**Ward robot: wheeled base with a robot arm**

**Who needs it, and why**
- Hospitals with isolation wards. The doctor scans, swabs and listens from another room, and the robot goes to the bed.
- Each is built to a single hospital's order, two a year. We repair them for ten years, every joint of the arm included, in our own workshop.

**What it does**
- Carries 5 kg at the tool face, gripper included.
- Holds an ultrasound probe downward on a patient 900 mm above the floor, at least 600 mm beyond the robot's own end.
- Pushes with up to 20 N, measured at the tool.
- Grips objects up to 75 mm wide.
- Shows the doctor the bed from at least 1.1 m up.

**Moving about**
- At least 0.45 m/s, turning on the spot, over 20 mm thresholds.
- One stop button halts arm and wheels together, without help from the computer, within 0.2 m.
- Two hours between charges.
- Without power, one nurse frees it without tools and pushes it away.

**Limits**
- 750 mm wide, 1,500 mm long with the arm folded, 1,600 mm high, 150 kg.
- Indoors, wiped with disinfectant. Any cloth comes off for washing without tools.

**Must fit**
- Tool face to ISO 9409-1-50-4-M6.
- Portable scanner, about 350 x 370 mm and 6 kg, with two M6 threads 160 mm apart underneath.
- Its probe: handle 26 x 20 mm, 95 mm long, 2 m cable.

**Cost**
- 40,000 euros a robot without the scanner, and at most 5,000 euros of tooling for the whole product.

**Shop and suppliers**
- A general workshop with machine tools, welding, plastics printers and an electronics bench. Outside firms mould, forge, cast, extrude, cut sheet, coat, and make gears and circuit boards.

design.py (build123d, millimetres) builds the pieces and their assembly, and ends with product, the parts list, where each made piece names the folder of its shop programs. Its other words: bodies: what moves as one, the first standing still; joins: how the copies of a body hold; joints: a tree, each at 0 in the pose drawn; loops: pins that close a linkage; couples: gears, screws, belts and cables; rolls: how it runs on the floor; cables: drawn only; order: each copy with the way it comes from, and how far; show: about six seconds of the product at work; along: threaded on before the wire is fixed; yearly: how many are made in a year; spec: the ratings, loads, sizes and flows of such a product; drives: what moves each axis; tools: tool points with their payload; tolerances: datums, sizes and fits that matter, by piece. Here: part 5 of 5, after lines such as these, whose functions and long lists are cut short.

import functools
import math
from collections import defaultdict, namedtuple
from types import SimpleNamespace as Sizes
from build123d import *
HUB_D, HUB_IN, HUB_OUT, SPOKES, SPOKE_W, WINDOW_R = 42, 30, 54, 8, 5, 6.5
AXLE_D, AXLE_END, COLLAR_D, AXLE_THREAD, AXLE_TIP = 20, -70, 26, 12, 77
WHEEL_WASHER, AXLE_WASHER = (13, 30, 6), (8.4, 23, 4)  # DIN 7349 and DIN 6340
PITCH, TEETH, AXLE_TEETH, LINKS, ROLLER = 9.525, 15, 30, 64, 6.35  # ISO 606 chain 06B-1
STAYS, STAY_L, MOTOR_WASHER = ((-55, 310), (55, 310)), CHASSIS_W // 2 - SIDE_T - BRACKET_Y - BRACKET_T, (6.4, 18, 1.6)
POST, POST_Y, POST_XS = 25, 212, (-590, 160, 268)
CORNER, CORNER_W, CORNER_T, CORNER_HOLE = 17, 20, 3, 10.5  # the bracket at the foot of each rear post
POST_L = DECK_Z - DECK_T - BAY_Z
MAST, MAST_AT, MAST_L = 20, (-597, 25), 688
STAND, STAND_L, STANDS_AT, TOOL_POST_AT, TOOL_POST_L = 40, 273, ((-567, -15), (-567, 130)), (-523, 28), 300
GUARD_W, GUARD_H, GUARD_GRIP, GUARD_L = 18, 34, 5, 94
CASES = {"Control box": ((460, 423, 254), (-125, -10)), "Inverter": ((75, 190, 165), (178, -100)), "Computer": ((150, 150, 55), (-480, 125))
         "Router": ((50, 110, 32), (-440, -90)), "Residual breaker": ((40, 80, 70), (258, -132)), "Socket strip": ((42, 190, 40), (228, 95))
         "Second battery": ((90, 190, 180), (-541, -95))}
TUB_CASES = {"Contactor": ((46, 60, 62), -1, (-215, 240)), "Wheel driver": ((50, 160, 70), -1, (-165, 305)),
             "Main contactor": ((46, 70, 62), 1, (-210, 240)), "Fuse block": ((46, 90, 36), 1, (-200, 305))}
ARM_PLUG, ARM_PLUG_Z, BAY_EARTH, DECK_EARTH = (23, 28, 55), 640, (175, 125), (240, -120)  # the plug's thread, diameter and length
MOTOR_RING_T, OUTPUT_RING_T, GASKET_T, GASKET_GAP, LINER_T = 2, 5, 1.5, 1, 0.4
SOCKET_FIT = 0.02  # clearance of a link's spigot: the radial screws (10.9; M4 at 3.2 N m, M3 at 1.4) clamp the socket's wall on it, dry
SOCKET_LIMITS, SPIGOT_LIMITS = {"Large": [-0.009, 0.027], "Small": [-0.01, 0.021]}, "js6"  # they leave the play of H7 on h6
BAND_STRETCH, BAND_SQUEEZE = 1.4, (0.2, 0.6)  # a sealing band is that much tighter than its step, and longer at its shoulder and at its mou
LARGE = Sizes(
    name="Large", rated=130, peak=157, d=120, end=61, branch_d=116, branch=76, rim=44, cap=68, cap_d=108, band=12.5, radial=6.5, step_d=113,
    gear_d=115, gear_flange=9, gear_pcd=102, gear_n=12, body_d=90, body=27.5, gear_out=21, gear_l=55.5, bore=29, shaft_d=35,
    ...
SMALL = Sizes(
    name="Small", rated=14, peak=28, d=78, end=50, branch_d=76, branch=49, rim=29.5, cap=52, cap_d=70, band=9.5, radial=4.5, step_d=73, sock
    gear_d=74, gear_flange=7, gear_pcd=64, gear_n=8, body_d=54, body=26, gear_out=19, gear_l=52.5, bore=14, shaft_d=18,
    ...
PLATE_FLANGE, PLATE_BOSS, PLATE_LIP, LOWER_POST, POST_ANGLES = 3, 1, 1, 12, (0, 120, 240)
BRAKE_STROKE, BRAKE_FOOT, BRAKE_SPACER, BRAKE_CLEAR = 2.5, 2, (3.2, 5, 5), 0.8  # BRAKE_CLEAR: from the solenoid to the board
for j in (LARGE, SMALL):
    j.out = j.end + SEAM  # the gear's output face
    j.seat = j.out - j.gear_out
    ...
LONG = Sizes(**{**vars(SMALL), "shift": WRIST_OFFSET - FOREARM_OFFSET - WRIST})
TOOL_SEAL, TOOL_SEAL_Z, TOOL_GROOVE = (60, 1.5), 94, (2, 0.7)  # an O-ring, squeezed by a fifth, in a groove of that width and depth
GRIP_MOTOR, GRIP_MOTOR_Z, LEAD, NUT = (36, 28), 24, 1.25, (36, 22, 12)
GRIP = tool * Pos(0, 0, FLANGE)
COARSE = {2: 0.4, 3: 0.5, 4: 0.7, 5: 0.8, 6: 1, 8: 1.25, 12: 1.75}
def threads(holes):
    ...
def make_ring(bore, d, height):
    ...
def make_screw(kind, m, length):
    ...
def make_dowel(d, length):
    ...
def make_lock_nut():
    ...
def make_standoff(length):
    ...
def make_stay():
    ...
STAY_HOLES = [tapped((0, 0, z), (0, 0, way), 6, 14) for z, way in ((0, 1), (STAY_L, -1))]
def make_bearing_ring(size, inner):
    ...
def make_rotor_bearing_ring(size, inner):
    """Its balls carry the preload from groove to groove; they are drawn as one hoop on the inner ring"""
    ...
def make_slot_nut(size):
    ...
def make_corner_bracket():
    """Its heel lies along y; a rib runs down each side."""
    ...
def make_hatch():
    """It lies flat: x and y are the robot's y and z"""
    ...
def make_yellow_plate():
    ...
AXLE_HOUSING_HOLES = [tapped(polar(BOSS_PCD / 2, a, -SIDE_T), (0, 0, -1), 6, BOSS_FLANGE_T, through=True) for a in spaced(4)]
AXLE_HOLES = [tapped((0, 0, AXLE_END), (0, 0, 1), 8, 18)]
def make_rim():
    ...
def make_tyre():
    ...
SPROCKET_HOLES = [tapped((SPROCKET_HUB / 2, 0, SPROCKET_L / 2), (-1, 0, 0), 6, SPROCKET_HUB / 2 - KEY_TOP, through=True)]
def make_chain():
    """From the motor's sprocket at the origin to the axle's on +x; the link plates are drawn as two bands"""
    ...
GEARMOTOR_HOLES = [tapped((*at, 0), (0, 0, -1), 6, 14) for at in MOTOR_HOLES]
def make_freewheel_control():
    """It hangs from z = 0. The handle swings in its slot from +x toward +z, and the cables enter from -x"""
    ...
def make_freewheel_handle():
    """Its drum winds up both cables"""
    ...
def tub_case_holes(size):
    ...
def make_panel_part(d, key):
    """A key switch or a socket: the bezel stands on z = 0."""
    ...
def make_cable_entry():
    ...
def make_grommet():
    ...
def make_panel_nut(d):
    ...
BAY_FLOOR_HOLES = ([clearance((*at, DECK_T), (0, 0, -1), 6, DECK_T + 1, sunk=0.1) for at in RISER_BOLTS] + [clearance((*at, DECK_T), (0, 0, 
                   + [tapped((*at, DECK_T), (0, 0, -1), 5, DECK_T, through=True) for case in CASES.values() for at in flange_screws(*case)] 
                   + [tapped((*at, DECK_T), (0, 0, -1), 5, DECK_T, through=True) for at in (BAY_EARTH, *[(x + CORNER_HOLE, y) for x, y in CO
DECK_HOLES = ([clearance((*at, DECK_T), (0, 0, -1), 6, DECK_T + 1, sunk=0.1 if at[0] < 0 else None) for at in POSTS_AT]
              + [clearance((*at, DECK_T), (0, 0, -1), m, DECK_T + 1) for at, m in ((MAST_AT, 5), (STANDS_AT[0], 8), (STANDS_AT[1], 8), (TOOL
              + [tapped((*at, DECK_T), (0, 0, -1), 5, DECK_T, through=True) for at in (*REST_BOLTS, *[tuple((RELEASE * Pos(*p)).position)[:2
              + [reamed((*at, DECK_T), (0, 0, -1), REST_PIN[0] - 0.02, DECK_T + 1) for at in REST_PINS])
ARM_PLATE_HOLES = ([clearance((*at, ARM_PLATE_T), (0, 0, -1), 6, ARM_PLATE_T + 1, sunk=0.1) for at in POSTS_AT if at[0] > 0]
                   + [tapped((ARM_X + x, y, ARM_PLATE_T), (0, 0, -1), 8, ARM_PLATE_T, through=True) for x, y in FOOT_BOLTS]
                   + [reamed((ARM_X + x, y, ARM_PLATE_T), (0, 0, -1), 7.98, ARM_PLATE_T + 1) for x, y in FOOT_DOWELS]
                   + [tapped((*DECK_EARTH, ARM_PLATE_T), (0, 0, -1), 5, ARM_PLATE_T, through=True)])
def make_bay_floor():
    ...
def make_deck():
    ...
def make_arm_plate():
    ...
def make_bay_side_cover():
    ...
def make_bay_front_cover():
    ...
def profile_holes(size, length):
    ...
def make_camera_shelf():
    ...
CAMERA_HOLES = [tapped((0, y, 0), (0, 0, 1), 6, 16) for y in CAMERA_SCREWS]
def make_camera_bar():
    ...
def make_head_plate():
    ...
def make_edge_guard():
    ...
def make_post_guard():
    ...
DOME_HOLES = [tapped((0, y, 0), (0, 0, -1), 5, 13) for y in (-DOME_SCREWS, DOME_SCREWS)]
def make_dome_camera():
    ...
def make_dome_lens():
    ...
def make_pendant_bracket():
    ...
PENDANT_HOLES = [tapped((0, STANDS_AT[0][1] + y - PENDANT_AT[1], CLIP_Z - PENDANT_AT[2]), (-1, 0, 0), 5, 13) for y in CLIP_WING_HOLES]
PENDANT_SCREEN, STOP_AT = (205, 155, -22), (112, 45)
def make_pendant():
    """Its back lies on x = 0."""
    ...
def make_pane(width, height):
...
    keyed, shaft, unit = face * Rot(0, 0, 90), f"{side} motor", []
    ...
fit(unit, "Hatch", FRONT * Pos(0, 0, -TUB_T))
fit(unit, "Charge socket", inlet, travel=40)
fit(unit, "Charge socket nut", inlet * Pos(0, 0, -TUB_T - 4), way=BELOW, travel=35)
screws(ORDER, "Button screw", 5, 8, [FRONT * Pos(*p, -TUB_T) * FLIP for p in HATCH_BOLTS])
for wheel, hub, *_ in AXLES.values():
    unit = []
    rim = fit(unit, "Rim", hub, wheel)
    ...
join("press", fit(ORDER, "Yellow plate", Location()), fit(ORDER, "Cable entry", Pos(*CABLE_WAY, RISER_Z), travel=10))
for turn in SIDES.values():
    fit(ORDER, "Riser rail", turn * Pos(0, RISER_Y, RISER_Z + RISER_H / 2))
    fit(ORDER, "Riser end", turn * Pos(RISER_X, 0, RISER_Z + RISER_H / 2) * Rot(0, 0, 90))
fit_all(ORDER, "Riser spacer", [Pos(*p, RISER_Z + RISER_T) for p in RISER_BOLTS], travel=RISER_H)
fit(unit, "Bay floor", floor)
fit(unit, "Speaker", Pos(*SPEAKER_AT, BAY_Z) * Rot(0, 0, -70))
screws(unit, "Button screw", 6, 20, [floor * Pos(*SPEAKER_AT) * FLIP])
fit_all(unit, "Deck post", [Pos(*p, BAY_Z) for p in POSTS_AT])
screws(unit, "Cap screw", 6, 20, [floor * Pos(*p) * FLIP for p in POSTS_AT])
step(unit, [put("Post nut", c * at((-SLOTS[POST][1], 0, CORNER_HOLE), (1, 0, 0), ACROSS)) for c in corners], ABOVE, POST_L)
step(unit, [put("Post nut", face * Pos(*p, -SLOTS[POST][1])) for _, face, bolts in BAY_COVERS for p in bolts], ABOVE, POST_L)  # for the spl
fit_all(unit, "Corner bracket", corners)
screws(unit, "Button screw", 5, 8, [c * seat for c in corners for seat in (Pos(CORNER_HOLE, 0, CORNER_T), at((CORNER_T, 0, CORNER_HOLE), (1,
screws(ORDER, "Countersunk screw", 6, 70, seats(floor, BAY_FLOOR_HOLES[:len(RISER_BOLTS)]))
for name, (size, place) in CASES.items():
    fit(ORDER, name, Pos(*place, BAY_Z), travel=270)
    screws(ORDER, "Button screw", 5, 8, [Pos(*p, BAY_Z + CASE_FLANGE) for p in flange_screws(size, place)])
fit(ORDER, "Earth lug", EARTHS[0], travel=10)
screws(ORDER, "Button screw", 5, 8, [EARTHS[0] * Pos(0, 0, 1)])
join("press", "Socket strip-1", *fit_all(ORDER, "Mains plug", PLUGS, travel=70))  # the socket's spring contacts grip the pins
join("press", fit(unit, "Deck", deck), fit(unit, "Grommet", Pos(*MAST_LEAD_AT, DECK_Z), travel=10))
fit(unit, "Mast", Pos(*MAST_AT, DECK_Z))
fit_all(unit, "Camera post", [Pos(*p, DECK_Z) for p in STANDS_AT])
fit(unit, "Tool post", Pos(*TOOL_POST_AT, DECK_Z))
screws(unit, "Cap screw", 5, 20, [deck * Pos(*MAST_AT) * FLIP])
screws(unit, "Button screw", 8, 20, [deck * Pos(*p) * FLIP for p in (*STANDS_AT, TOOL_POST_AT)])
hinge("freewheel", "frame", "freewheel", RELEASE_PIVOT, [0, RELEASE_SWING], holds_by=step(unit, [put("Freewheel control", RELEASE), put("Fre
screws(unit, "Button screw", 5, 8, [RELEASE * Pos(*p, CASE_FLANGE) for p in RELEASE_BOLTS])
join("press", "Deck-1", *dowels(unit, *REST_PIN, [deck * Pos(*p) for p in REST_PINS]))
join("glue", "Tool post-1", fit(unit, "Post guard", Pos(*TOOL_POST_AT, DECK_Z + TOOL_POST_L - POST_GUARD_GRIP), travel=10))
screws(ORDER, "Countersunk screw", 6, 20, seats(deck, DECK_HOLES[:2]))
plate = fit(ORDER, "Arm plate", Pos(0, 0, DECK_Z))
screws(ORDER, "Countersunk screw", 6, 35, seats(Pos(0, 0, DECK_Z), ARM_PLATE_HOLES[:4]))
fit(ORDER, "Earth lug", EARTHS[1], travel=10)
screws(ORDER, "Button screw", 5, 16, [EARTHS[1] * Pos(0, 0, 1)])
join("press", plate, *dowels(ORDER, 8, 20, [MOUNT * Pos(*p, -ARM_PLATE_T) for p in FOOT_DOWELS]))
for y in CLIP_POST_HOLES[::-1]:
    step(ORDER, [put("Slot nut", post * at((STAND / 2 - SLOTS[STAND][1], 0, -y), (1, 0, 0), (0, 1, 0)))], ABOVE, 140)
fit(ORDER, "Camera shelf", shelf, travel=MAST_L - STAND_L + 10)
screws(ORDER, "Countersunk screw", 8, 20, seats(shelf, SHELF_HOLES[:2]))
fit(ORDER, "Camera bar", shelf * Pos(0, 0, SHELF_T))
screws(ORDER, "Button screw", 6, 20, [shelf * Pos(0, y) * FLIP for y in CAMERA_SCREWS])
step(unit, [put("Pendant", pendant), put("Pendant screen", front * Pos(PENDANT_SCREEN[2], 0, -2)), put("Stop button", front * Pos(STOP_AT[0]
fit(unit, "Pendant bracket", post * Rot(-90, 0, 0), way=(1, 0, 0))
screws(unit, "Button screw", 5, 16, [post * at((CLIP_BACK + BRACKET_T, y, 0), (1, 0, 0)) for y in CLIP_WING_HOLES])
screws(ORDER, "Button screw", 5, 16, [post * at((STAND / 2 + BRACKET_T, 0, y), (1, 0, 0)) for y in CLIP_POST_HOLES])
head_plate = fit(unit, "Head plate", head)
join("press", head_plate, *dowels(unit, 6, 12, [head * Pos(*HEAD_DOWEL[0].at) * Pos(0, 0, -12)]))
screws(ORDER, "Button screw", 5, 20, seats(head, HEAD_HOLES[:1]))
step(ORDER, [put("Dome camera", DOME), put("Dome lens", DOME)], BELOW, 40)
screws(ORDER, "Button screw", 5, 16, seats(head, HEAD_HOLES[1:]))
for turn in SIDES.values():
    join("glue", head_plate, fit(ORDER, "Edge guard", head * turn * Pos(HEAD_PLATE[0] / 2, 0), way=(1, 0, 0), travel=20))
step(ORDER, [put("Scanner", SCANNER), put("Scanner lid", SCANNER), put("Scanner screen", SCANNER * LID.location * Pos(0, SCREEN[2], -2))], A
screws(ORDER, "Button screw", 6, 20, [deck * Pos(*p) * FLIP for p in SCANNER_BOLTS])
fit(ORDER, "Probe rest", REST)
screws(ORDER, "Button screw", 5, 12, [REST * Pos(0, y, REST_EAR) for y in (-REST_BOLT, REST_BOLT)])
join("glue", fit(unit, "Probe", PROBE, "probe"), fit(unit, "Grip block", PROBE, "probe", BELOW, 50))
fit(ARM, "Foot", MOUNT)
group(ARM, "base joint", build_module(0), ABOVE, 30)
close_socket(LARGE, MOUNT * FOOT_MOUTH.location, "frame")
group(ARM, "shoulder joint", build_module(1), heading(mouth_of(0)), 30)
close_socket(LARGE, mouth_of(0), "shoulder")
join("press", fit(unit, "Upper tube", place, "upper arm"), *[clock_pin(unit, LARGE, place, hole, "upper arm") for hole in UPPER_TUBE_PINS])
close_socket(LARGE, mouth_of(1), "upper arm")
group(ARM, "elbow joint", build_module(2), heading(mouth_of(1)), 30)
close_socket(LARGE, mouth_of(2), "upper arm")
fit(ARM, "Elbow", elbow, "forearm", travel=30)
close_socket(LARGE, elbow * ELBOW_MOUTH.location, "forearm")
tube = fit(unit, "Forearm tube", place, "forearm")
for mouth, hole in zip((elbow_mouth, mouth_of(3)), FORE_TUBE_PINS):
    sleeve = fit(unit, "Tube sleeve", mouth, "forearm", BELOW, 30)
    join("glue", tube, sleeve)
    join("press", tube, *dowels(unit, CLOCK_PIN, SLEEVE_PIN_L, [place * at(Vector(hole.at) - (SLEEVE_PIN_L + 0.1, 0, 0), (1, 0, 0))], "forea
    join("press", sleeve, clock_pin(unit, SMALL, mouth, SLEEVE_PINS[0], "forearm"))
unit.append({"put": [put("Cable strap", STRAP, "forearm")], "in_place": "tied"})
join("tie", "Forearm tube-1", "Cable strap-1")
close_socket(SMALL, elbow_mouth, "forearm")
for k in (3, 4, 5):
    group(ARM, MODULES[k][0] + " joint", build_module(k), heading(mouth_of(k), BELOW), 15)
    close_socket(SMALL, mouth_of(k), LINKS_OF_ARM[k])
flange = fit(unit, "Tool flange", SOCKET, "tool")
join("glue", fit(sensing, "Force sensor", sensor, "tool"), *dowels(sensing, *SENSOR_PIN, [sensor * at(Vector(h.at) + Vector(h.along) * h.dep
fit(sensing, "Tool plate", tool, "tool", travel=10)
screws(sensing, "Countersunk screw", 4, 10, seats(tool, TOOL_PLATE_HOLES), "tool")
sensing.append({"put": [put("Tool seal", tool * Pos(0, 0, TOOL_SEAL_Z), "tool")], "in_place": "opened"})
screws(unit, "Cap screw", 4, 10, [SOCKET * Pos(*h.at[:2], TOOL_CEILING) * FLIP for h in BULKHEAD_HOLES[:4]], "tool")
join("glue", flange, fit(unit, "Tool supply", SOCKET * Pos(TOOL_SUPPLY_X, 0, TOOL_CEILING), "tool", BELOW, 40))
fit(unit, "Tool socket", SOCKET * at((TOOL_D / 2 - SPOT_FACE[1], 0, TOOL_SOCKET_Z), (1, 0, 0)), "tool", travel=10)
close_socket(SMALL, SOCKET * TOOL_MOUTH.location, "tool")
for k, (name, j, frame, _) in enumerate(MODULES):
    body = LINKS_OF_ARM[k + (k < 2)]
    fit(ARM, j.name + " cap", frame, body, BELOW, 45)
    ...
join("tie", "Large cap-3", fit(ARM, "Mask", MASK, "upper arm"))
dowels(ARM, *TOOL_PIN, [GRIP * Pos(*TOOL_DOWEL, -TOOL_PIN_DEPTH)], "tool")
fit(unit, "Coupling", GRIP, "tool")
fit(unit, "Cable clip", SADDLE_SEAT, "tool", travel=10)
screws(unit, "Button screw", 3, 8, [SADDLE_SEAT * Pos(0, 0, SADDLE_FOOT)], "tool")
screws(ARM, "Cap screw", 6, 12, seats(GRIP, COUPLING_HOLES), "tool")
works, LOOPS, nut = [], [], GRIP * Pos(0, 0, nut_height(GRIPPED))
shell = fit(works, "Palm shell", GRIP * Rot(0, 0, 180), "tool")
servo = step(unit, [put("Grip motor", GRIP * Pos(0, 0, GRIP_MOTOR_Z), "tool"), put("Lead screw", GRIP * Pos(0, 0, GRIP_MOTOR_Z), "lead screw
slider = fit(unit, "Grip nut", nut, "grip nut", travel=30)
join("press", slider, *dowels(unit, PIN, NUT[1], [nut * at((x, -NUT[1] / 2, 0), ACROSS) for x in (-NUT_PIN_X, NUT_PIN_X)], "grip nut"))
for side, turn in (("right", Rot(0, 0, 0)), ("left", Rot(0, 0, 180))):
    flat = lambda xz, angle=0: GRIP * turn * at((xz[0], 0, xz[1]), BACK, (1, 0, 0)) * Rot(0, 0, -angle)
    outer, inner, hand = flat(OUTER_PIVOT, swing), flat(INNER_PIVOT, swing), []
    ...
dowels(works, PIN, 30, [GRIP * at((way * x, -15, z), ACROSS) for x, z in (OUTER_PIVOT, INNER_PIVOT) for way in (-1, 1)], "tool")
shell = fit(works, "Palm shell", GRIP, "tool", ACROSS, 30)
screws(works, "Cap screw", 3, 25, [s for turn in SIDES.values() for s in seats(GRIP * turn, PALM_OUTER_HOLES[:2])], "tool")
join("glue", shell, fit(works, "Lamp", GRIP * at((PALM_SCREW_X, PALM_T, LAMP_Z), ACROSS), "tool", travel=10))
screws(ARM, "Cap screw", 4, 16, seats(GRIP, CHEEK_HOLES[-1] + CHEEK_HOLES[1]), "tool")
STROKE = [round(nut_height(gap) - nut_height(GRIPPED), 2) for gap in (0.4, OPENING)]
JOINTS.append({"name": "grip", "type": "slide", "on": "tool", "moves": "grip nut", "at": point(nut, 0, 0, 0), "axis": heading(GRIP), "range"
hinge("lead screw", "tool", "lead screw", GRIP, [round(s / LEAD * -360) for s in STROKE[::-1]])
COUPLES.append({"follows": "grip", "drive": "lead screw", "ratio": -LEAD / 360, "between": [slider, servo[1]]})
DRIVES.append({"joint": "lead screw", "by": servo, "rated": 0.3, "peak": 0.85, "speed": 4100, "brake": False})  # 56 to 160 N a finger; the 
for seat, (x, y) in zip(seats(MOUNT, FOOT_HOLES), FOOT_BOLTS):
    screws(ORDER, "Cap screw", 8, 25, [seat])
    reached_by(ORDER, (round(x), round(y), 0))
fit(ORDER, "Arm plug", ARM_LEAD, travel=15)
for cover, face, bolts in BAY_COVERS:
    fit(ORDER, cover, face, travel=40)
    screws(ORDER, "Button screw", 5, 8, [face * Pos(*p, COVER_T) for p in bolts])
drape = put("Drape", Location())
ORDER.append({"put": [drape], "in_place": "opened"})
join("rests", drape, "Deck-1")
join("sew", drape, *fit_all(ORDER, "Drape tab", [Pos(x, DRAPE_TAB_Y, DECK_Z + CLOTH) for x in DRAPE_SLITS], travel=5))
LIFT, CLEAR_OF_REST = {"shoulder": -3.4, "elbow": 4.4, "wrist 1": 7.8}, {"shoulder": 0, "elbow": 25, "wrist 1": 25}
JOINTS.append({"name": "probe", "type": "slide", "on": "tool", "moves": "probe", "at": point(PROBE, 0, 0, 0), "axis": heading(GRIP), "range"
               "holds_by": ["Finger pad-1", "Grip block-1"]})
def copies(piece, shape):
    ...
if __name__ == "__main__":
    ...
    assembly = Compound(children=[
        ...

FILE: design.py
        *copies("Freewheel control", make_freewheel_control()),  # Freewheel control
        *copies("Freewheel handle", make_freewheel_handle()),  # Freewheel handle
        *copies("Motor washer", make_ring(*MOTOR_WASHER)),  # Motor washer
        *copies("Cap screw M6x16", make_screw("Cap screw", 6, 16)),  # Cap screw M6x16
        *copies("Set screw M6x5", make_screw("Set screw", 6, 5)),  # Set screw M6x5
        *copies("Stay", make_stay()),  # Stay
        *copies("Button screw M6x16", make_screw("Button screw", 6, 16)),  # Button screw M6x16
        *copies("Chain", make_chain()),  # Chain
        *copies("Hatch", make_hatch()),  # Hatch
        *copies("Charge socket", make_panel_part(20, False)),  # Charge socket
        *copies("Charge socket nut", make_panel_nut(20)),  # Charge socket nut
        *copies("Rim", make_rim()),  # Rim
        *copies("Tyre", make_tyre()),  # Tyre
        *copies("Wheel washer", make_ring(*WHEEL_WASHER)),  # Wheel washer
        *copies("Wheel nut", make_lock_nut()),  # Wheel nut
        *copies("Yellow plate", make_yellow_plate()),  # Yellow plate
        *copies("Cable entry", make_cable_entry()),  # Cable entry
        *copies("Riser rail", make_riser_rail()),  # Riser rail
        *copies("Riser end", make_riser_end()),  # Riser end
        *copies("Riser spacer", make_riser_spacer()),  # Riser spacer
        *copies("Bay floor", make_bay_floor()),  # Bay floor
        *copies("Speaker", make_speaker()),  # Speaker
        *copies("Button screw M6x20", make_screw("Button screw", 6, 20)),  # Button screw M6x20
        *copies("Deck post", make_deck_post()),  # Deck post
        *copies("Cap screw M6x20", make_screw("Cap screw", 6, 20)),  # Cap screw M6x20
        *copies("Countersunk screw M6x70", make_screw("Countersunk screw", 6, 70)),  # Countersunk screw M6x70
        *copies("Control box", make_control_box()),  # Control box
        *copies("Arm plug", make_arm_plug()),  # Arm plug
        *copies("Inverter", make_bay_case(CASES["Inverter"][0])),  # Inverter
        *copies("Residual breaker", make_bay_case(CASES["Residual breaker"][0])),  # Residual breaker
        *copies("Computer", make_bay_case(CASES["Computer"][0])),  # Computer
        *copies("Router", make_bay_case(CASES["Router"][0])),  # Router
        *copies("Socket strip", make_socket_strip()),  # Socket strip
        *copies("Second battery", make_bay_case(CASES["Second battery"][0])),  # Second battery
        *copies("Mains plug", make_plug()),  # Mains plug
        *copies("Deck", make_deck()),  # Deck
        *copies("Grommet", make_grommet()),  # Grommet
        *copies("Mast", make_mast()),  # Mast
        *copies("Camera post", make_camera_post()),  # Camera post
        *copies("Tool post", make_tool_post()),  # Tool post
        *copies("Cap screw M5x20", make_screw("Cap screw", 5, 20)),  # Cap screw M5x20
        *copies("Countersunk screw M6x20", make_screw("Countersunk screw", 6, 20)),  # Countersunk screw M6x20
        *copies("Arm plate", make_arm_plate()),  # Arm plate
        *copies("Countersunk screw M6x35", make_screw("Countersunk screw", 6, 35)),  # Countersunk screw M6x35
        *copies("Dowel 8x20", make_dowel(8, 20)),  # Dowel 8x20
        *copies("Drape", make_drape()),  # Drape
        *copies("Drape tab", make_drape_tab()),  # Drape tab
        *copies("Slot nut", make_slot_nut(STAND)),  # Slot nut
        *copies("Post nut", make_slot_nut(POST)),  # Post nut
        *copies("Bay side cover", make_bay_side_cover()),  # Bay side cover
        *copies("Bay front cover", make_bay_front_cover()),  # Bay front cover
        *copies("Corner bracket", make_corner_bracket()),  # Corner bracket
        *copies("Camera shelf", make_camera_shelf()),  # Camera shelf
        *copies("Countersunk screw M8x20", make_screw("Countersunk screw", 8, 20)),  # Countersunk screw M8x20
        *copies("Camera bar", make_camera_bar()),  # Camera bar
        *copies("Pendant", make_pendant()),  # Pendant
        *copies("Pendant screen", make_pane(*PENDANT_SCREEN[:2])),  # Pendant screen
        *copies("Stop button", make_stop_button()),  # Stop button
        *copies("Pendant bracket", make_pendant_bracket()),  # Pendant bracket
        *copies("Button screw M5x16", make_screw("Button screw", 5, 16)),  # Button screw M5x16
        *copies("Head plate", make_head_plate()),  # Head plate
        *copies("Button screw M5x20", make_screw("Button screw", 5, 20)),  # Button screw M5x20
        *copies("Dome camera", make_dome_camera()),  # Dome camera
        *copies("Dome lens", make_dome_lens()),  # Dome lens
        *copies("Edge guard", make_edge_guard()),  # Edge guard
        *copies("Post guard", make_post_guard()),  # Post guard
        *copies("Scanner", make_scanner()),  # Scanner
        *copies("Scanner lid", make_scanner_lid()),  # Scanner lid
        *copies("Scanner screen", make_pane(*SCREEN[:2])),  # Scanner screen
        *copies("Foot", make_foot()),  # Foot
        *copies("Large housing", make_large_housing()),  # Large housing
        *copies("Large stator", make_stator(LARGE)),  # Large stator
        *copies("Large gear case", make_gear_case(LARGE)),  # Large gear case
        *copies("Large gear output", make_gear_output(LARGE)),  # Large gear output
        *copies("Large gear input", make_gear_input(LARGE)),  # Large gear input
        *copies("Cap screw M4x16", make_screw("Cap screw", 4, 16)),  # Cap screw M4x16
        *copies("Large rotor shaft", make_large_rotor_shaft()),  # Large rotor shaft
        *copies("Large rotor", make_rotor(LARGE)),  # Large rotor
        *copies("Large output flange", make_large_output_flange()),  # Large output flange
        *copies("Dowel 4x12", make_dowel(4, 12)),  # Dowel 4x12
        *copies("Cap screw M4x12", make_screw("Cap screw", 4, 12)),  # Cap screw M4x12
        *copies("Large cable tube", make_large_cable_tube()),  # Large cable tube
        *copies("Large end plate", make_large_end_plate()),  # Large end plate
        *copies("Lead bush", make_lead_bush(LARGE)),  # Lead bush
        *copies("Large preload washer", make_wave_spring(LARGE.preload)),  # Large preload washer
        *copies("Standoff 12", make_standoff(12)),  # Standoff 12
        *copies("Large rotor bearing outer", make_rotor_bearing_ring(LARGE.bearing, False)),  # Large rotor bearing outer
        *copies("Large rotor bearing inner", make_rotor_bearing_ring(LARGE.bearing, True)),  # Large rotor bearing inner
        *copies("Large tube bearing outer", make_bearing_ring(LARGE.tube_bearing, False)),  # Large tube bearing outer
        *copies("Large tube bearing inner", make_bearing_ring(LARGE.tube_bearing, True)),  # Large tube bearing inner
        *copies("Large brake ring", make_large_brake_ring()),  # Large brake ring
        *copies("Large brake hub", make_large_brake_hub()),  # Large brake hub
        *copies("Large brake shim", make_large_brake_shim()),  # Large brake shim
        *copies("Large wave spring", make_wave_spring(LARGE.wave)),  # Large wave spring
        *copies("Large pressure plate", make_large_pressure_plate()),  # Large pressure plate
        *copies("Large friction washer", make_large_friction_washer()),  # Large friction washer
        *copies("Large thrust plate", make_large_thrust_plate()),  # Large thrust plate
        *copies("Cap screw M3x50", make_screw("Cap screw", 3, 50)),  # Cap screw M3x50
        *copies("Large motor encoder ring", make_ring(*LARGE.motor_ring, MOTOR_RING_T)),  # Large motor encoder ring
        *copies("Solenoid spacer", make_ring(*BRAKE_SPACER)),  # Solenoid spacer
        *copies("Large brake solenoid", make_solenoid(LARGE)),  # Large brake solenoid
        *copies("Large brake pin", make_dowel(*LARGE.brake_pin)),  # Large brake pin
        *copies("Button screw M3x16", make_screw("Button screw", 3, 16)),  # Button screw M3x16
        *copies("Large drive board", make_large_drive_board()),  # Large drive board
        *copies("Standoff 15", make_standoff(15)),  # Standoff 15
        *copies("Large output encoder ring", make_output_encoder_ring(LARGE)),  # Large output encoder ring
        *copies("Set screw M2x5", make_screw("Set screw", 2, 5)),  # Set screw M2x5
        *copies("Large tube liner", make_tube_liner(LARGE)),  # Large tube liner
        *copies("Large cap gasket", make_large_cap_gasket()),  # Large cap gasket
        *copies("Large slide ring", make_large_slide_ring()),  # Large slide ring
        *copies("Countersunk screw M4x12", make_screw("Countersunk screw", 4, 12)),  # Countersunk screw M4x12
        *copies("Large band", make_band(LARGE)),  # Large band
        *copies("Upper tube", make_upper_tube()),  # Upper tube
        *copies("Elbow", make_elbow()),  # Elbow
        *copies("Forearm tube", make_forearm_tube()),  # Forearm tube
        *copies("Tube sleeve", make_tube_sleeve()),  # Tube sleeve
        *copies("Cable strap", make_cable_strap()),  # Cable strap
        *copies("Countersunk screw M3x10", make_screw("Countersunk screw", 3, 10)),  # Countersunk screw M3x10
        *copies("Small band", make_band(SMALL)),  # Small band
        *copies("Long housing", make_long_housing()),  # Long housing
        *copies("Small stator", make_stator(SMALL)),  # Small stator
        *copies("Small gear case", make_gear_case(SMALL)),  # Small gear case
        *copies("Small gear output", make_gear_output(SMALL)),  # Small gear output
        *copies("Small gear input", make_gear_input(SMALL)),  # Small gear input
        *copies("Cap screw M3x12", make_screw("Cap screw", 3, 12)),  # Cap screw M3x12
        *copies("Small rotor shaft", make_small_rotor_shaft()),  # Small rotor shaft
        *copies("Small rotor", make_rotor(SMALL)),  # Small rotor
        *copies("Small output flange", make_small_output_flange()),  # Small output flange
        *copies("Dowel 4x8", make_dowel(4, 8)),  # Dowel 4x8
        *copies("Cap screw M3x10", make_screw("Cap screw", 3, 10)),  # Cap screw M3x10

        *copies("Small cable tube", make_small_cable_tube()),  # Small cable tube
        *copies("Small end plate", make_small_end_plate()),  # Small end plate
        *copies("Small lead bush", make_lead_bush(SMALL)),  # Small lead bush
        *copies("Small preload washer", make_wave_spring(SMALL.preload)),  # Small preload washer
        *copies("Small rotor bearing outer", make_rotor_bearing_ring(SMALL.bearing, False)),  # Small rotor bearing outer
        *copies("Small rotor bearing inner", make_rotor_bearing_ring(SMALL.bearing, True)),  # Small rotor bearing inner
        *copies("Small tube bearing outer", make_bearing_ring(SMALL.tube_bearing, False)),  # Small tube bearing outer
        *copies("Small tube bearing inner", make_bearing_ring(SMALL.tube_bearing, True)),  # Small tube bearing inner
        *copies("Small brake ring", make_small_brake_ring()),  # Small brake ring
        *copies("Small brake hub", make_small_brake_hub()),  # Small brake hub
        *copies("Small brake shim", make_small_brake_shim()),  # Small brake shim
        *copies("Small wave spring", make_wave_spring(SMALL.wave)),  # Small wave spring
        *copies("Small pressure plate", make_small_pressure_plate()),  # Small pressure plate
        *copies("Small friction washer", make_small_friction_washer()),  # Small friction washer
        *copies("Small thrust plate", make_small_thrust_plate()),  # Small thrust plate
        *copies("Cap screw M3x35", make_screw("Cap screw", 3, 35)),  # Cap screw M3x35
        *copies("Small motor encoder ring", make_ring(*SMALL.motor_ring, MOTOR_RING_T)),  # Small motor encoder ring
        *copies("Small brake solenoid", make_solenoid(SMALL)),  # Small brake solenoid
        *copies("Small brake pin", make_dowel(*SMALL.brake_pin)),  # Small brake pin
        *copies("Small drive board", make_small_drive_board()),  # Small drive board
        *copies("Standoff 36", make_standoff(36)),  # Standoff 36
        *copies("Standoff 10", make_standoff(10)),  # Standoff 10
        *copies("Small output encoder ring", make_output_encoder_ring(SMALL)),  # Small output encoder ring
        *copies("Small tube liner", make_tube_liner(SMALL)),  # Small tube liner
        *copies("Small cap gasket", make_small_cap_gasket()),  # Small cap gasket
        *copies("Small slide ring", make_small_slide_ring()),  # Small slide ring
        *copies("Small housing", make_small_housing()),  # Small housing
        *copies("Tool flange", make_tool_flange()),  # Tool flange
        *copies("Force sensor", make_force_sensor()),  # Force sensor
        *copies("Dowel 3x6", make_dowel(3, 6)),  # Dowel 3x6
        *copies("Tool plate", make_tool_plate()),  # Tool plate
        *copies("Tool seal", make_tool_seal()),  # Tool seal
        *copies("Countersunk screw M4x10", make_screw("Countersunk screw", 4, 10)),  # Countersunk screw M4x10
        *copies("Cap screw M4x10", make_screw("Cap screw", 4, 10)),  # Cap screw M4x10
        *copies("Tool supply", make_tool_supply()),  # Tool supply
        *copies("Tool socket", make_tool_socket()),  # Tool socket
        *copies("Large cap", make_large_cap()),  # Large cap
        *copies("Button screw M3x8", make_screw("Button screw", 3, 8)),  # Button screw M3x8
        *copies("Small cap", make_small_cap()),  # Small cap
        *copies("Mask", make_mask()),  # Mask
        *copies("Coupling", make_coupling()),  # Coupling
        *copies("Dowel 6x12", make_dowel(6, 12)),  # Dowel 6x12
        *copies("Cap screw M6x12", make_screw("Cap screw", 6, 12)),  # Cap screw M6x12
        *copies("Cable clip", make_cable_clip()),  # Cable clip
        *copies("Palm shell", make_palm_shell()),  # Palm shell
        *copies("Grip motor", make_grip_motor()),  # Grip motor
        *copies("Lead screw", make_lead_screw()),  # Lead screw
        *copies("Grip nut", make_grip_nut()),  # Grip nut
        *copies("Dowel 4x22", make_dowel(4, 22)),  # Dowel 4x22
        *copies("Finger", make_finger()),  # Finger
        *copies("Finger pad", make_finger_pad()),  # Finger pad
        *copies("Inner link", make_inner_link()),  # Inner link
        *copies("Outer link", make_outer_link()),  # Outer link
        *copies("Dowel 4x30", make_dowel(4, 30)),  # Dowel 4x30
        *copies("Cap screw M3x25", make_screw("Cap screw", 3, 25)),  # Cap screw M3x25
        *copies("Lamp", make_lamp()),  # Lamp
        *copies("Cap screw M8x25", make_screw("Cap screw", 8, 25)),  # Cap screw M8x25
        *copies("Probe rest", make_probe_rest()),  # Probe rest
        *copies("Probe", make_probe()),  # Probe
        *copies("Grip block", make_grip_block()),  # Grip block
    ])


def made(material, finish, *holes, **more):
    listed = [t for h in holes for t in threads(h)]
    return {"material": material, "finish": finish, **({"threads": listed} if listed else {}), **more}


def bought(name, material, finish, grams, *holes, **more):
    return {"bought": name, "grams": grams, **made(material, finish, *holes, **more)}


def thread(male, d, pitch, start, end):
    return {"male": male, "d": d, "pitch": pitch, "from": [0, 0, start], "to": [0, 0, end]}


ALU, SHEET_ALU, PROFILE_ALU, CAST_ALU, STEEL = "aluminium 6061-T6", "aluminium 5052-H32", "aluminium 6063-T6", "aluminium A356", "mild steel S235"
SLATE, GREY, BLUE, CREAM, BLACK = "#3b3a48 paint", "#7d7b80 paint", "#9dbfdc plastic", "#e9e4d2 plastic", "#141418 paint"
ANODISED = "black anodised"
GEARMOTOR = "geared DC motor 24 V 350 W, right angle, 40 to 1, with encoder, power-off brake and a sprung freewheel lever for a cable"
FREEWHEEL = "twin-cable hand lever, 17 of pull, locking at both ends, with an interlock switch 24 V 1 A"
SERVO = "brushless servo gearmotor 24 V 36 W with RS-485 driver and M8 lead screw"
SCANNER_UNIT, PENDANT_UNIT, DOME_UNIT = "portable ultrasound scanner, 15 inch, with battery and wireless link", "teach pendant, 12 inch, with two-channel stop button", "pan and tilt dome camera 5 V 5 W"
PIECES = {
    "Chassis tub": made(STEEL, SLATE), "Side plate": made(STEEL, SLATE), "Far side plate": made(STEEL, SLATE), "Side cover": made(STEEL, SLATE),
    "Motor bracket": made(STEEL, "zinc steel"), "Battery strap": made(STEEL, "zinc steel"),
    "Hatch": made(STEEL, SLATE), "Battery stop": made(STEEL, "zinc steel"), "Battery pad": made("foam", "black rubber"), "Riser spacer": made(ALU, "aluminium"),
    "Yellow plate": made(SHEET_ALU, "#e8c21c paint"), "Riser rail": made(PROFILE_ALU, SLATE), "Riser end": made(PROFILE_ALU, SLATE),
    "Axle housing": made(ALU, "aluminium", AXLE_HOUSING_HOLES), "Bearing spacer": made("steel C45", "blackened steel"), "Sprocket spacer": made("steel C45", "blackened steel"),
    "Axle": made("steel C45", "blackened steel", threads=threads(AXLE_HOLES) + [thread(True, AXLE_THREAD, COARSE[AXLE_THREAD], HUB_OUT + 2, AXLE_TIP)]),
    "Rim": made(ALU, "aluminium", inside=BLACK),
    "Bay floor": made(ALU, ANODISED, BAY_FLOOR_HOLES), "Deck": made(ALU, "aluminium", DECK_HOLES), "Arm plate": made(ALU, "aluminium", ARM_PLATE_HOLES),
    "Deck post": made(PROFILE_ALU, "aluminium", profile_holes(POST, POST_L)), "Mast": made(PROFILE_ALU, "#4a4852 paint", profile_holes(MAST, MAST_L)),
    "Camera post": made(PROFILE_ALU, "aluminium", profile_holes(STAND, STAND_L)), "Tool post": made(PROFILE_ALU, "aluminium", profile_holes(STAND, TOOL_POST_L)),
    "Camera shelf": made(ALU, "aluminium"), "Head plate": made(ALU, BLACK), "Pendant bracket": made(STEEL, BLACK),
    "Bay side cover": made(SHEET_ALU, "aluminium"), "Bay front cover": made(SHEET_ALU, "aluminium"),
    "Foot": made(ALU, "aluminium"), "Upper tube": made(ALU, "aluminium", UPPER_TUBE_HOLES), "Elbow": made(CAST_ALU, GREY), "Forearm tube": made(ALU, "aluminium"),
    "Tube sleeve": made(ALU, "aluminium", SLEEVE_HOLES), "Long housing": made(CAST_ALU, GREY, gear_holes(LONG), shelf_holes(LONG)),
    "Tool flange": made(ALU, "aluminium", TOOL_SOCKET_HOLES), "Tool plate": made(ALU, "aluminium", TOOL_FACE_HOLES),
    "Coupling": made(ALU, ANODISED, SADDLE_HOLES), "Palm shell": made(ALU, ANODISED, PALM_INNER_HOLES, PALM_OUTER_HOLES),
    "Grip nut": made("phosphor bronze", "bronze", NUT_HOLES), "Outer link": made("aluminium 7075-T6", ANODISED), "Inner link": made("aluminium 7075-T6", ANODISED), "Finger": made(ALU, ANODISED),
    "Finger pad": made("silicone", "black rubber"), "Grip block": made("ABS", "#d9d7dc plastic"), "Probe rest": made("ABS", "#d9d7dc plastic"),
    "Tyre": bought("flat-free foam tyre 300 x 88 for a one-piece 6 inch rim", "polyurethane foam rubber", "black rubber", 1700),
    "Axle bearing outer": {"bought": "BEARING 6004"}, "Axle bearing inner": {"bought": "BEARING 6004"},
    "Key": bought("parallel key DIN6885 A 6 x 6 x 20, steel C45", "steel C45", "bright steel", 5.29),
    "Sprocket": bought(f"sprocket 06B-1, {TEETH} teeth, bore 20, keyway 6", "steel C45", "steel", 141, SPROCKET_HOLES),
    "Axle sprocket": bought(f"sprocket 06B-1, {AXLE_TEETH} teeth, bore 20, keyway 6", "steel C45", "steel", 440),
    "Chain": bought(f"roller chain 06B-1, simplex, {LINKS} pitches", "steel", "grey steel", 250),
    "Axle washer": bought("heavy washer DIN 6340, 8.4 x 23 x 4", "steel", "zinc steel", 11), "Wheel washer": bought("heavy washer DIN 7349, 13 x 30 x 6", "steel", "blackened steel", 27),
    "Wheel nut": {"bought": "ISO7040 M12", "finish": "blackened steel"},
    "Stay": bought(f"female-female hexagon standoff M6 x {STAY_L}, 10 across flats, steel", "steel", "zinc steel", 55, STAY_HOLES),
    "Motor washer": bought("large washer ISO 7093 M6, 6.4 x 18 x 1.6", "steel", "zinc steel", 2.8), "Grommet": bought("rubber grommet for a 26 hole, bore 22", "rubber EPDM", "black rubber", 2),
    "Clinch nut M5": {"bought": "CLINCH M5"}, "Clinch nut M6": {"bought": "CLINCH M6"},
    "Gearmotor": bought(GEARMOTOR, "aluminium and steel", "black paint", 4900, GEARMOTOR_HOLES), "Gearmotor shaft": bought(GEARMOTOR, "steel", "steel", 320),
    "Freewheel lever": bought(GEARMOTOR, "steel", "zinc steel", 36), "Freewheel control": bought(FREEWHEEL, "PA6-GF30", "black plastic", 85), "Freewheel handle": bought(FREEWHEEL, "PA6-GF30", "red plastic", 35),
    "Battery": bought("LiFePO4 battery 25.6 V 40 Ah with protection board, thermistor and a keyed 120 A socket", "ABS", "#23406e plastic", 9000),
    "Battery plug": bought("keyed battery plug, 2 poles, 120 A", "PC", "grey plastic", 90),
    "Second battery": bought("LiFePO4 battery 25.6 V 20 Ah with protection board and a 40 A fuse, in a case with screw flanges", "ABS", "#23406e plastic", 5000),
    "Wheel driver": bought("two-channel motor driver 24 V, 30 A a channel, with brake outputs and a two-channel safe-stop input, which ramps down and then cuts the torque", "aluminium", "aluminium", 550, tub_case_holes(TUB_CASES["Wheel driver"][0])),
    "Contactor": bought("DC contactor 24 V 100 A, with a mirror contact", "PBT", "black plastic", 350, tub_case_holes(TUB_CASES["Contactor"][0])),
    "Main contactor": bought("DC contactor 24 V 150 A, with precharge, and fused ways for its key, a charger and a second battery", "PBT", "black plastic", 480, tub_case_holes(TUB_CASES["Main contactor"][0])),
    "Fuse block": bought("fuse block 32 V, 100 A feed, four fused ways and a minus bar", "PBT", "black plastic", 160, tub_case_holes(TUB_CASES["Fuse block"][0])),
    "Earth lug": bought("crimp ring terminal M5, 2.5 mm2", "copper", "tin", 1), "Cable entry": bought("multi-hole cable entry grommet for a 44 hole", "rubber EPDM", "black rubber", 15),
    "Lead bush": bought("silicone insulating sleeve 7.8 x 6.5 x 8", "silicone", "white rubber", 0.14), "Small lead bush": bought("silicone insulating sleeve 4.8 x 3.5 x 8", "silicone", "white rubber", 0.08),
    "Key switch": bought("key switch M22, 24 V 3 A, with key and ring", "zinc", "chrome", 70, threads=[thread(True, 22, 1, 0, -34)]),
    "Key switch nut": bought("panel nut M22 x 1", "brass", "nickel", 6, threads=[thread(False, 22, 1, 0, 4)]),
    "Charge socket": bought("panel socket M20, 2 pins, 250 V 10 A", "zinc", "chrome", 40, threads=[thread(True, 20, 1, 0, -34)]),
    "Charge socket nut": bought("panel nut M20 x 1", "brass", "nickel", 5, threads=[thread(False, 20, 1, 0, 4)]),
    "Control box": bought("arm control box 230 V 570 W, 48 V output, with brake chopper, two-channel safety inputs, and a safety relay with undelayed and delayed outputs and a feedback loop", "steel", "#34363a paint", 12000,
                          threads=[{"male": True, "d": ARM_PLUG[0], "pitch": 1, "from": point(ARM_SOCKET, 0, 0, 0), "to": point(ARM_SOCKET, 0, 0, ARM_SOCKET_L)}]),
    "Arm plug": bought("keyed circular plug M23, 2 power and 4 signal pins, 30 A", "zinc", "nickel", 95, threads=[thread(False, ARM_PLUG[0], 1, 1, ARM_SOCKET_L)]),
    "Residual breaker": bought("two-pole residual-current breaker 230 V 6 A, 10 mA, in an IP54 case", "PC", "grey plastic", 290),
    "Inverter": bought("sine inverter 24 V to 230 V, 1000 W", "aluminium", "aluminium", 2300), "Computer": bought("fanless computer 230 V 60 W", "aluminium", "black paint", 1300),
    "Router": bought("wireless router 230 V 6 W", "steel", "white paint", 220), "Socket strip": bought("splash-proof hospital socket strip 230 V 10 A, three ways", "ABS V0", "black plastic", 300),
    "Mains plug": bought("mains plug 230 V 10 A", "PVC", "#cfcbd2 plastic", 45), "Speaker": bought("USB speakerphone 5 V 2 W", "ABS", "white plastic", 180, SPEAKER_HOLES),
    "Drape": bought("surgical split drape, hemmed cotton cloth, 1500 x 1300", "fabric", "#0c4a48 fabric", 480), "Drape tab": bought("sew-on hook-and-loop tab 50 x 25", "fabric", "#0c4a48 fabric", 1),
    "Post guard": bought("foam end guard for a 40 x 40 profile", "foam", CREAM, 2), "Cable clip": bought("screw-on saddle clip for a 4.5 cable", "PA6", "black plastic", 2),
    "Slot nut": bought("T-slot nut for profile, slot 8, M5, steel", "steel", "zinc steel", 9, threads=[thread(False, 5, 0.8, -4.5, 2.5)]),
    "Post nut": bought("T-slot nut for profile, slot 6, M5, steel", "steel", "zinc steel", 3, threads=[thread(False, 5, 0.8, -3.5, 1.5)]),
    "Corner bracket": bought(f"die-cast corner bracket for profile, {CORNER} x {CORNER} x {CORNER_W}", "aluminium", BLACK, 6),
    "Pendant": bought(PENDANT_UNIT, "PC-ABS", "#5d5b66 plastic", 1300, PENDANT_HOLES), "Pendant screen": bought(PENDANT_UNIT, "glass", "#1d1c30 plastic", 150),
    "Stop button": bought(PENDANT_UNIT, "PA6", "red plastic", 30),
    "Camera bar": bought("stereo depth camera bar, USB 5 V 3 W", "ABS", CREAM, 380, CAMERA_HOLES), "Edge guard": bought(f"foam edge guard, {GUARD_L} long", "foam", CREAM, 9),
    "Dome camera": bought(DOME_UNIT, "ABS", "white plastic", 270, DOME_HOLES), "Dome lens": bought(DOME_UNIT, "PC", "black plastic", 15),
    "Scanner": bought(SCANNER_UNIT, "PC-ABS", "white plastic", 4300, SCANNER_HOLES), "Scanner lid": bought(SCANNER_UNIT, "PC-ABS", "white plastic", 1000),
    "Scanner screen": bought(SCANNER_UNIT, "glass", "#2b2748 plastic", 400), "Probe": bought("convex ultrasound probe 3.5 MHz, 128 elements", "ABS", "#e4e2e4 plastic", 110),
    "Cable strap": bought("hook-and-loop cable strap 12 x 300", "fabric", "black fabric", 2), "Mask": bought("cup respirator mask with head straps", "fabric", "white fabric", 12),
    "Solenoid spacer": bought("round spacer 3.2 x 5 x 5, steel", "steel", "zinc steel", 0.45), "Tool seal": bought(f"O-ring {TOOL_SEAL[0]} x {TOOL_SEAL[1]}, silicone 40 Shore A", "silicone", "black rubber", 0.4),
    "Tool supply": bought("potted DC-DC converter 48 V to 24 V, 15 W, short-circuit proof", "aluminium and epoxy", "black paint", 15),
    "Tool socket": bought("panel socket M8, 8 pins, 30 V 1.5 A, panel thread M8 x 0.5", "brass", "nickel", 6, threads=[thread(True, 8, TOOL_SOCKET_HOLES[0].fine, 0, -7)]),
    "Force sensor": bought("six-axis force and torque sensor 60 x 12, 200 N and 10 N m, 24 V 1 W, RS-485", "aluminium and steel", "aluminium", 95, SENSOR_HOLES),
    "Grip motor": bought(SERVO, "aluminium and steel", "black paint", 150), "Lead screw": bought(SERVO, "stainless steel", "steel", 22, threads=[thread(True, 8, LEAD, GRIP_MOTOR[1], LEAD_SCREW_END)]),
    "Lamp": bought("panel LED 5 mm, blue, 24 V with resistor", "PC", "#5a5cff plastic", 1), **STANDARD}
for length in (LOWER_POST, LARGE.post, SMALL.post, LONG.post + LONG.shift):
    PIECES[f"Standoff {length}"] = bought(f"male-female hexagon standoff M3 x {length} + 8, 5.5 across flats, brass", "brass", "brass", round(0.2 * length + 0.4, 1),
                                          threads=[thread(True, 3, 0.5, 0, -8), thread(False, 3, 0.5, length, length - 8)])
for j, gear, motor, bearing, steady, grams in (
        (LARGE, "25, high-torque, 100 to 1, 140 N m average, 204 N m peak, 369 N m momentary, bore 29", "stator 85, stack 23, bore 51, 2.4 N m, 21 A, 3200 rpm", "6710-2RS C3", "6704", (1428, 420, 200, 550, 210, 20, 14, 4, 2, 12, 32, 14, 3, 4.6, 2, 30, 3)),
        (SMALL, "14, high-torque, 100 to 1, 14 N m average, 36 N m peak, 70 N m momentary, bore 14", "stator 50, stack 14, bore 30, 0.44 N m, 4 A, 3500 rpm", "6705-2RS C3", "6700", (483, 142, 74, 105, 32, 4.5, 2.5, 1, 1, 5, 14, 6, 1, 0.7, 0.4, 13, 1.4))):
    gear, motor, g = "strain wave reducer, hollow unit " + gear, f"frameless brushless motor 48 V, {motor}", iter(grams)
    bearing, steady = (f"thin section ball bearing {n}, {' x '.join(map(str, size))}" for n, size in ((bearing, j.bearing), (steady, j.tube_bearing)))
    coil = f"open-frame brake solenoid {' x '.join(map(str, j.coil[::-1]))}, 48 V, {j.coil_watts[0]} W to pull and {j.coil_watts[1]} W to hold, spring-extended pin {j.brake_pin[0]}, stroke {BRAKE_STROKE}"
    PIECES.update({f"{j.name} {name}": entry for name, entry in {
        "housing": made(CAST_ALU, GREY, gear_holes(j), shelf_holes(j)), "cap": made("resin", BLUE), "output flange": made(ALU, "aluminium", spigot_holes(j, j.out + j.radial)),
        "cable tube": made(ALU, "aluminium"), "rotor shaft": made("aluminium 7075-T6", "aluminium"), "end plate": made(ALU, "aluminium"),
        "brake ring": made("stainless spring steel 301", "stainless steel"), "brake hub": made("steel C45", "blackened steel"),
        "thrust plate": made("stainless steel 304", "stainless steel"), "friction washer": made("phenolic laminate", "#6b4a2c plastic"),
        "pressure plate": made("stainless spring steel 301", "stainless steel"), "brake shim": made("stainless steel 304", "stainless steel"),
        "drive board": made("FR4", "green"), "slide ring": made("PTFE", "white plastic"), "cap gasket": made("foam", "black rubber"),
        "gear case": bought(gear, "alloy steel", "grey steel", next(g)), "gear output": bought(gear, "bearing steel", "bright steel", next(g), unit_output_holes(j)),
        "gear input": bought(gear, "alloy steel", "bright steel", next(g), unit_input_holes(j)),
        "stator": bought(motor, "laminated silicon steel and copper", "copper", next(g)), "rotor": bought(motor, "steel ring with neodymium magnets", "nickel", next(g)),
        "rotor bearing outer": bought(bearing, "bearing steel", "steel", next(g)), "rotor bearing inner": bought(bearing, "bearing steel", "steel", next(g)),
        "tube bearing outer": bought(steady, "bearing steel", "steel", next(g)), "tube bearing inner": bought(steady, "bearing steel", "steel", next(g)),
        "motor encoder ring": bought(f"magnetic encoder ring {j.motor_ring[1]}, bore {j.motor_ring[0]}, incremental", "steel and ferrite", "black", next(g)),
        "output encoder ring": bought(f"magnetic encoder ring {j.output_ring}, bore {j.tube_bearing[0]}, two-track nonius, absolute, with hub", "steel and ferrite", "black", next(g), output_ring_holes(j)),
        "band": bought(f"flat sealing band {j.step_d} x 2.5 x {j.band + sum(BAND_SQUEEZE):g}, 50 Shore A", "rubber NBR", "black rubber", next(g)),
        "tube liner": bought(f"silicone insulating sleeve for a {j.tube_bearing[0] - 2 * j.tube_wall:g} bore, cut to length", "silicone", "white rubber", next(g)),
        "wave spring": bought(f"wave spring washer {j.wave[0]} x {j.wave[1]} x {j.wave[2]}, three waves, {j.squeeze} N at {j.wave[3]} high", "spring steel", "steel", next(g), flexible=True),
        "preload washer": bought(f"wave spring washer {j.preload[0]} x {j.preload[1]} x {j.preload[2]}, three waves, {j.thrust} N at {j.preload[3]} high", "spring steel", "steel", next(g), flexible=True),
        "brake solenoid": bought(coil, "steel and copper", "zinc steel", next(g)), "brake pin": bought(coil, "hardened steel", "steel", next(g))}.items()})
for name, entry in PIECES.items():
    if "bought" not in entry:
        entry["folder"] = name.lower().replace(" ", "_")


def socket_size(j, face):
    return {"at": point(face.location, 0, 0, -j.radial), "d": j.socket, "size": SOCKET_LIMITS[j.name]}


def spigot_size(j, z):
    return {"at": [0, 0, z], "d": j.socket - SOCKET_FIT, "size": SPIGOT_LIMITS}


CLOSE_SIZES = {
    "Foot": [socket_size(LARGE, FOOT_MOUTH)], "Elbow": [socket_size(LARGE, ELBOW_MOUTH), socket_size(SMALL, ELBOW_END)], "Tool flange": [socket_size(SMALL, TOOL_MOUTH)],
    **{f"{name} housing": [socket_size(j, branch_face(j.branch))] for name, j in (("Large", LARGE), ("Small", SMALL), ("Long", LONG))},
    **{f"{j.name} output flange": [spigot_size(j, j.out + j.radial)] for j in (LARGE, SMALL)},
    "Upper tube": [spigot_size(LARGE, side * (UPPER_HALF + LARGE.radial)) for side in (-1, 1)], "Tube sleeve": [spigot_size(SMALL, -SMALL.radial)]}

OPEN, STILL = round(-STROKE[1] / LEAD * 360), {"base": 0, "wrist 3": 0}

product = {
    "name": "Ward telemedicine robot", "yearly": 2, "pieces": PIECES, "bodies": dict(BODIES), "joins": JOINS, "joints": JOINTS, "loops": LOOPS, "couples": COUPLES, "drives": DRIVES,
    "rolls": {"along": [-1, 0, 0], "wheels": WHEELS, "driven_by": "near rear wheel"}, "tools": [{"on": "Tool plate-1", "at": point(GRIP, 0, 0, 0), "payload_kg": 5}], "order": ORDER,
    "tolerances": {name: {"features": sizes} for name, sizes in CLOSE_SIZES.items()},
    # 25.6 V, 100 A: battery > keyed plug > main contactor > fuse block. The key switch (3 A) works that contactor's coil: with the key off, only it, the charge socket (10 A) and the second battery's lead (40 A) are live.
    # The second battery joins the first: plus at that contactor's battery side, fused at both ends, and minus at the inverter's. Both are charged full before they are first joined.
    # The fuse block's ways feed the wheel contactor (60 A), the inverter (50 A) and the control box's safety relay (3 A), which holds the wheel contactor in.
    # The pendant's stop button makes a category 1 stop. The relay's two undelayed outputs (24 V, 20 mA) go by the yellow cable to the wheel driver's safe-stop input, past the computer: the wheels ramp down at once,
    # at 1 m/s2, in 0.52 s and 0.135 m, and so does the arm. 0.6 s later the delayed outputs open contactor and 48 V, and all brakes fall in. The relay resets only if the contactor's mirror contact has closed.
    # The freewheel handle needs no power: 20 N on it takes both gearmotors out of gear. Its switch (24 V, 20 mA), by a cable to the control box, then holds the stop circuit open.
    # 25.6 V, 60 A: contactor > wheel driver > each gearmotor's armature (30 A peak), brake and encoder, by a cable each. A serial cable joins driver and computer. It drives only with the arm folded.
    # 230 V, 4.3 A: inverter, with neutral tied to earth > 10 mA residual breaker > socket strip > control box, computer and router, by three-core cords. Chassis, bay, deck and arm plate are bonded.
    # 48 V, 12 A: control box > arm plug > red and black wires, with the grey RS-485 pair, through the six hollow shafts from drive board to drive board. The box's chopper takes what braking gives back.
    # Each drive board: keyed plugs for 48 V, bus, stator and brake solenoid. Two Hall sensors read the motor's ring, a nonius chip the output's; each phase's current is measured both ways.
    # Large joint: 21 A, by a 30 A plug and 2.5 mm2 wires, gives 2.4 N m, and 168 N m through the gear at 70%. Small joint: 4 A gives 0.44 N m, and 31 N m. Each solenoid pulls at 48 V for 0.1 s (0.25 A at most), and is then held by pulses.
    # 24 V, 0.6 A: wrist 3's board > converter in the tool flange > force sensor and tool socket, both on the bus. The gripper's motor and lamp have 24 V, 1.5 A and RS-485 from the control box by the outside cable.
    # 5 V, 3 A: the computer's USB ports > camera bar, dome camera and speaker. Ethernet: computer > control box and router. Scanner: own battery > probe cable.
    # Cables end where their plug or terminal is; apart from the battery, arm and mains plugs and the earth lugs, plugs and ties are not drawn
    "cables": CABLES,
    "show": [{"move": {"near motor": 230, "far motor": 230, "lead screw": OPEN, **STILL}, "seconds": 1.2}, {"move": {"lead screw": 0, **STILL}, "seconds": 0.6},
             {"move": {**LIFT, **STILL}, "seconds": 0.4}, {"move": CLEAR_OF_REST, "seconds": 0.6}, {"move": {"base": 85, "shoulder": 55, "elbow": 62, "wrist 1": 7}, "seconds": 1.6},
             {"move": {"base": 70, "wrist 2": 20, "wrist 3": 90}, "seconds": 1}, {"move": {"base": 95, "wrist 2": -20, "wrist 3": -45}, "seconds": 1.2}],
    "spec": {"grams": 142000, "volts": 24}}
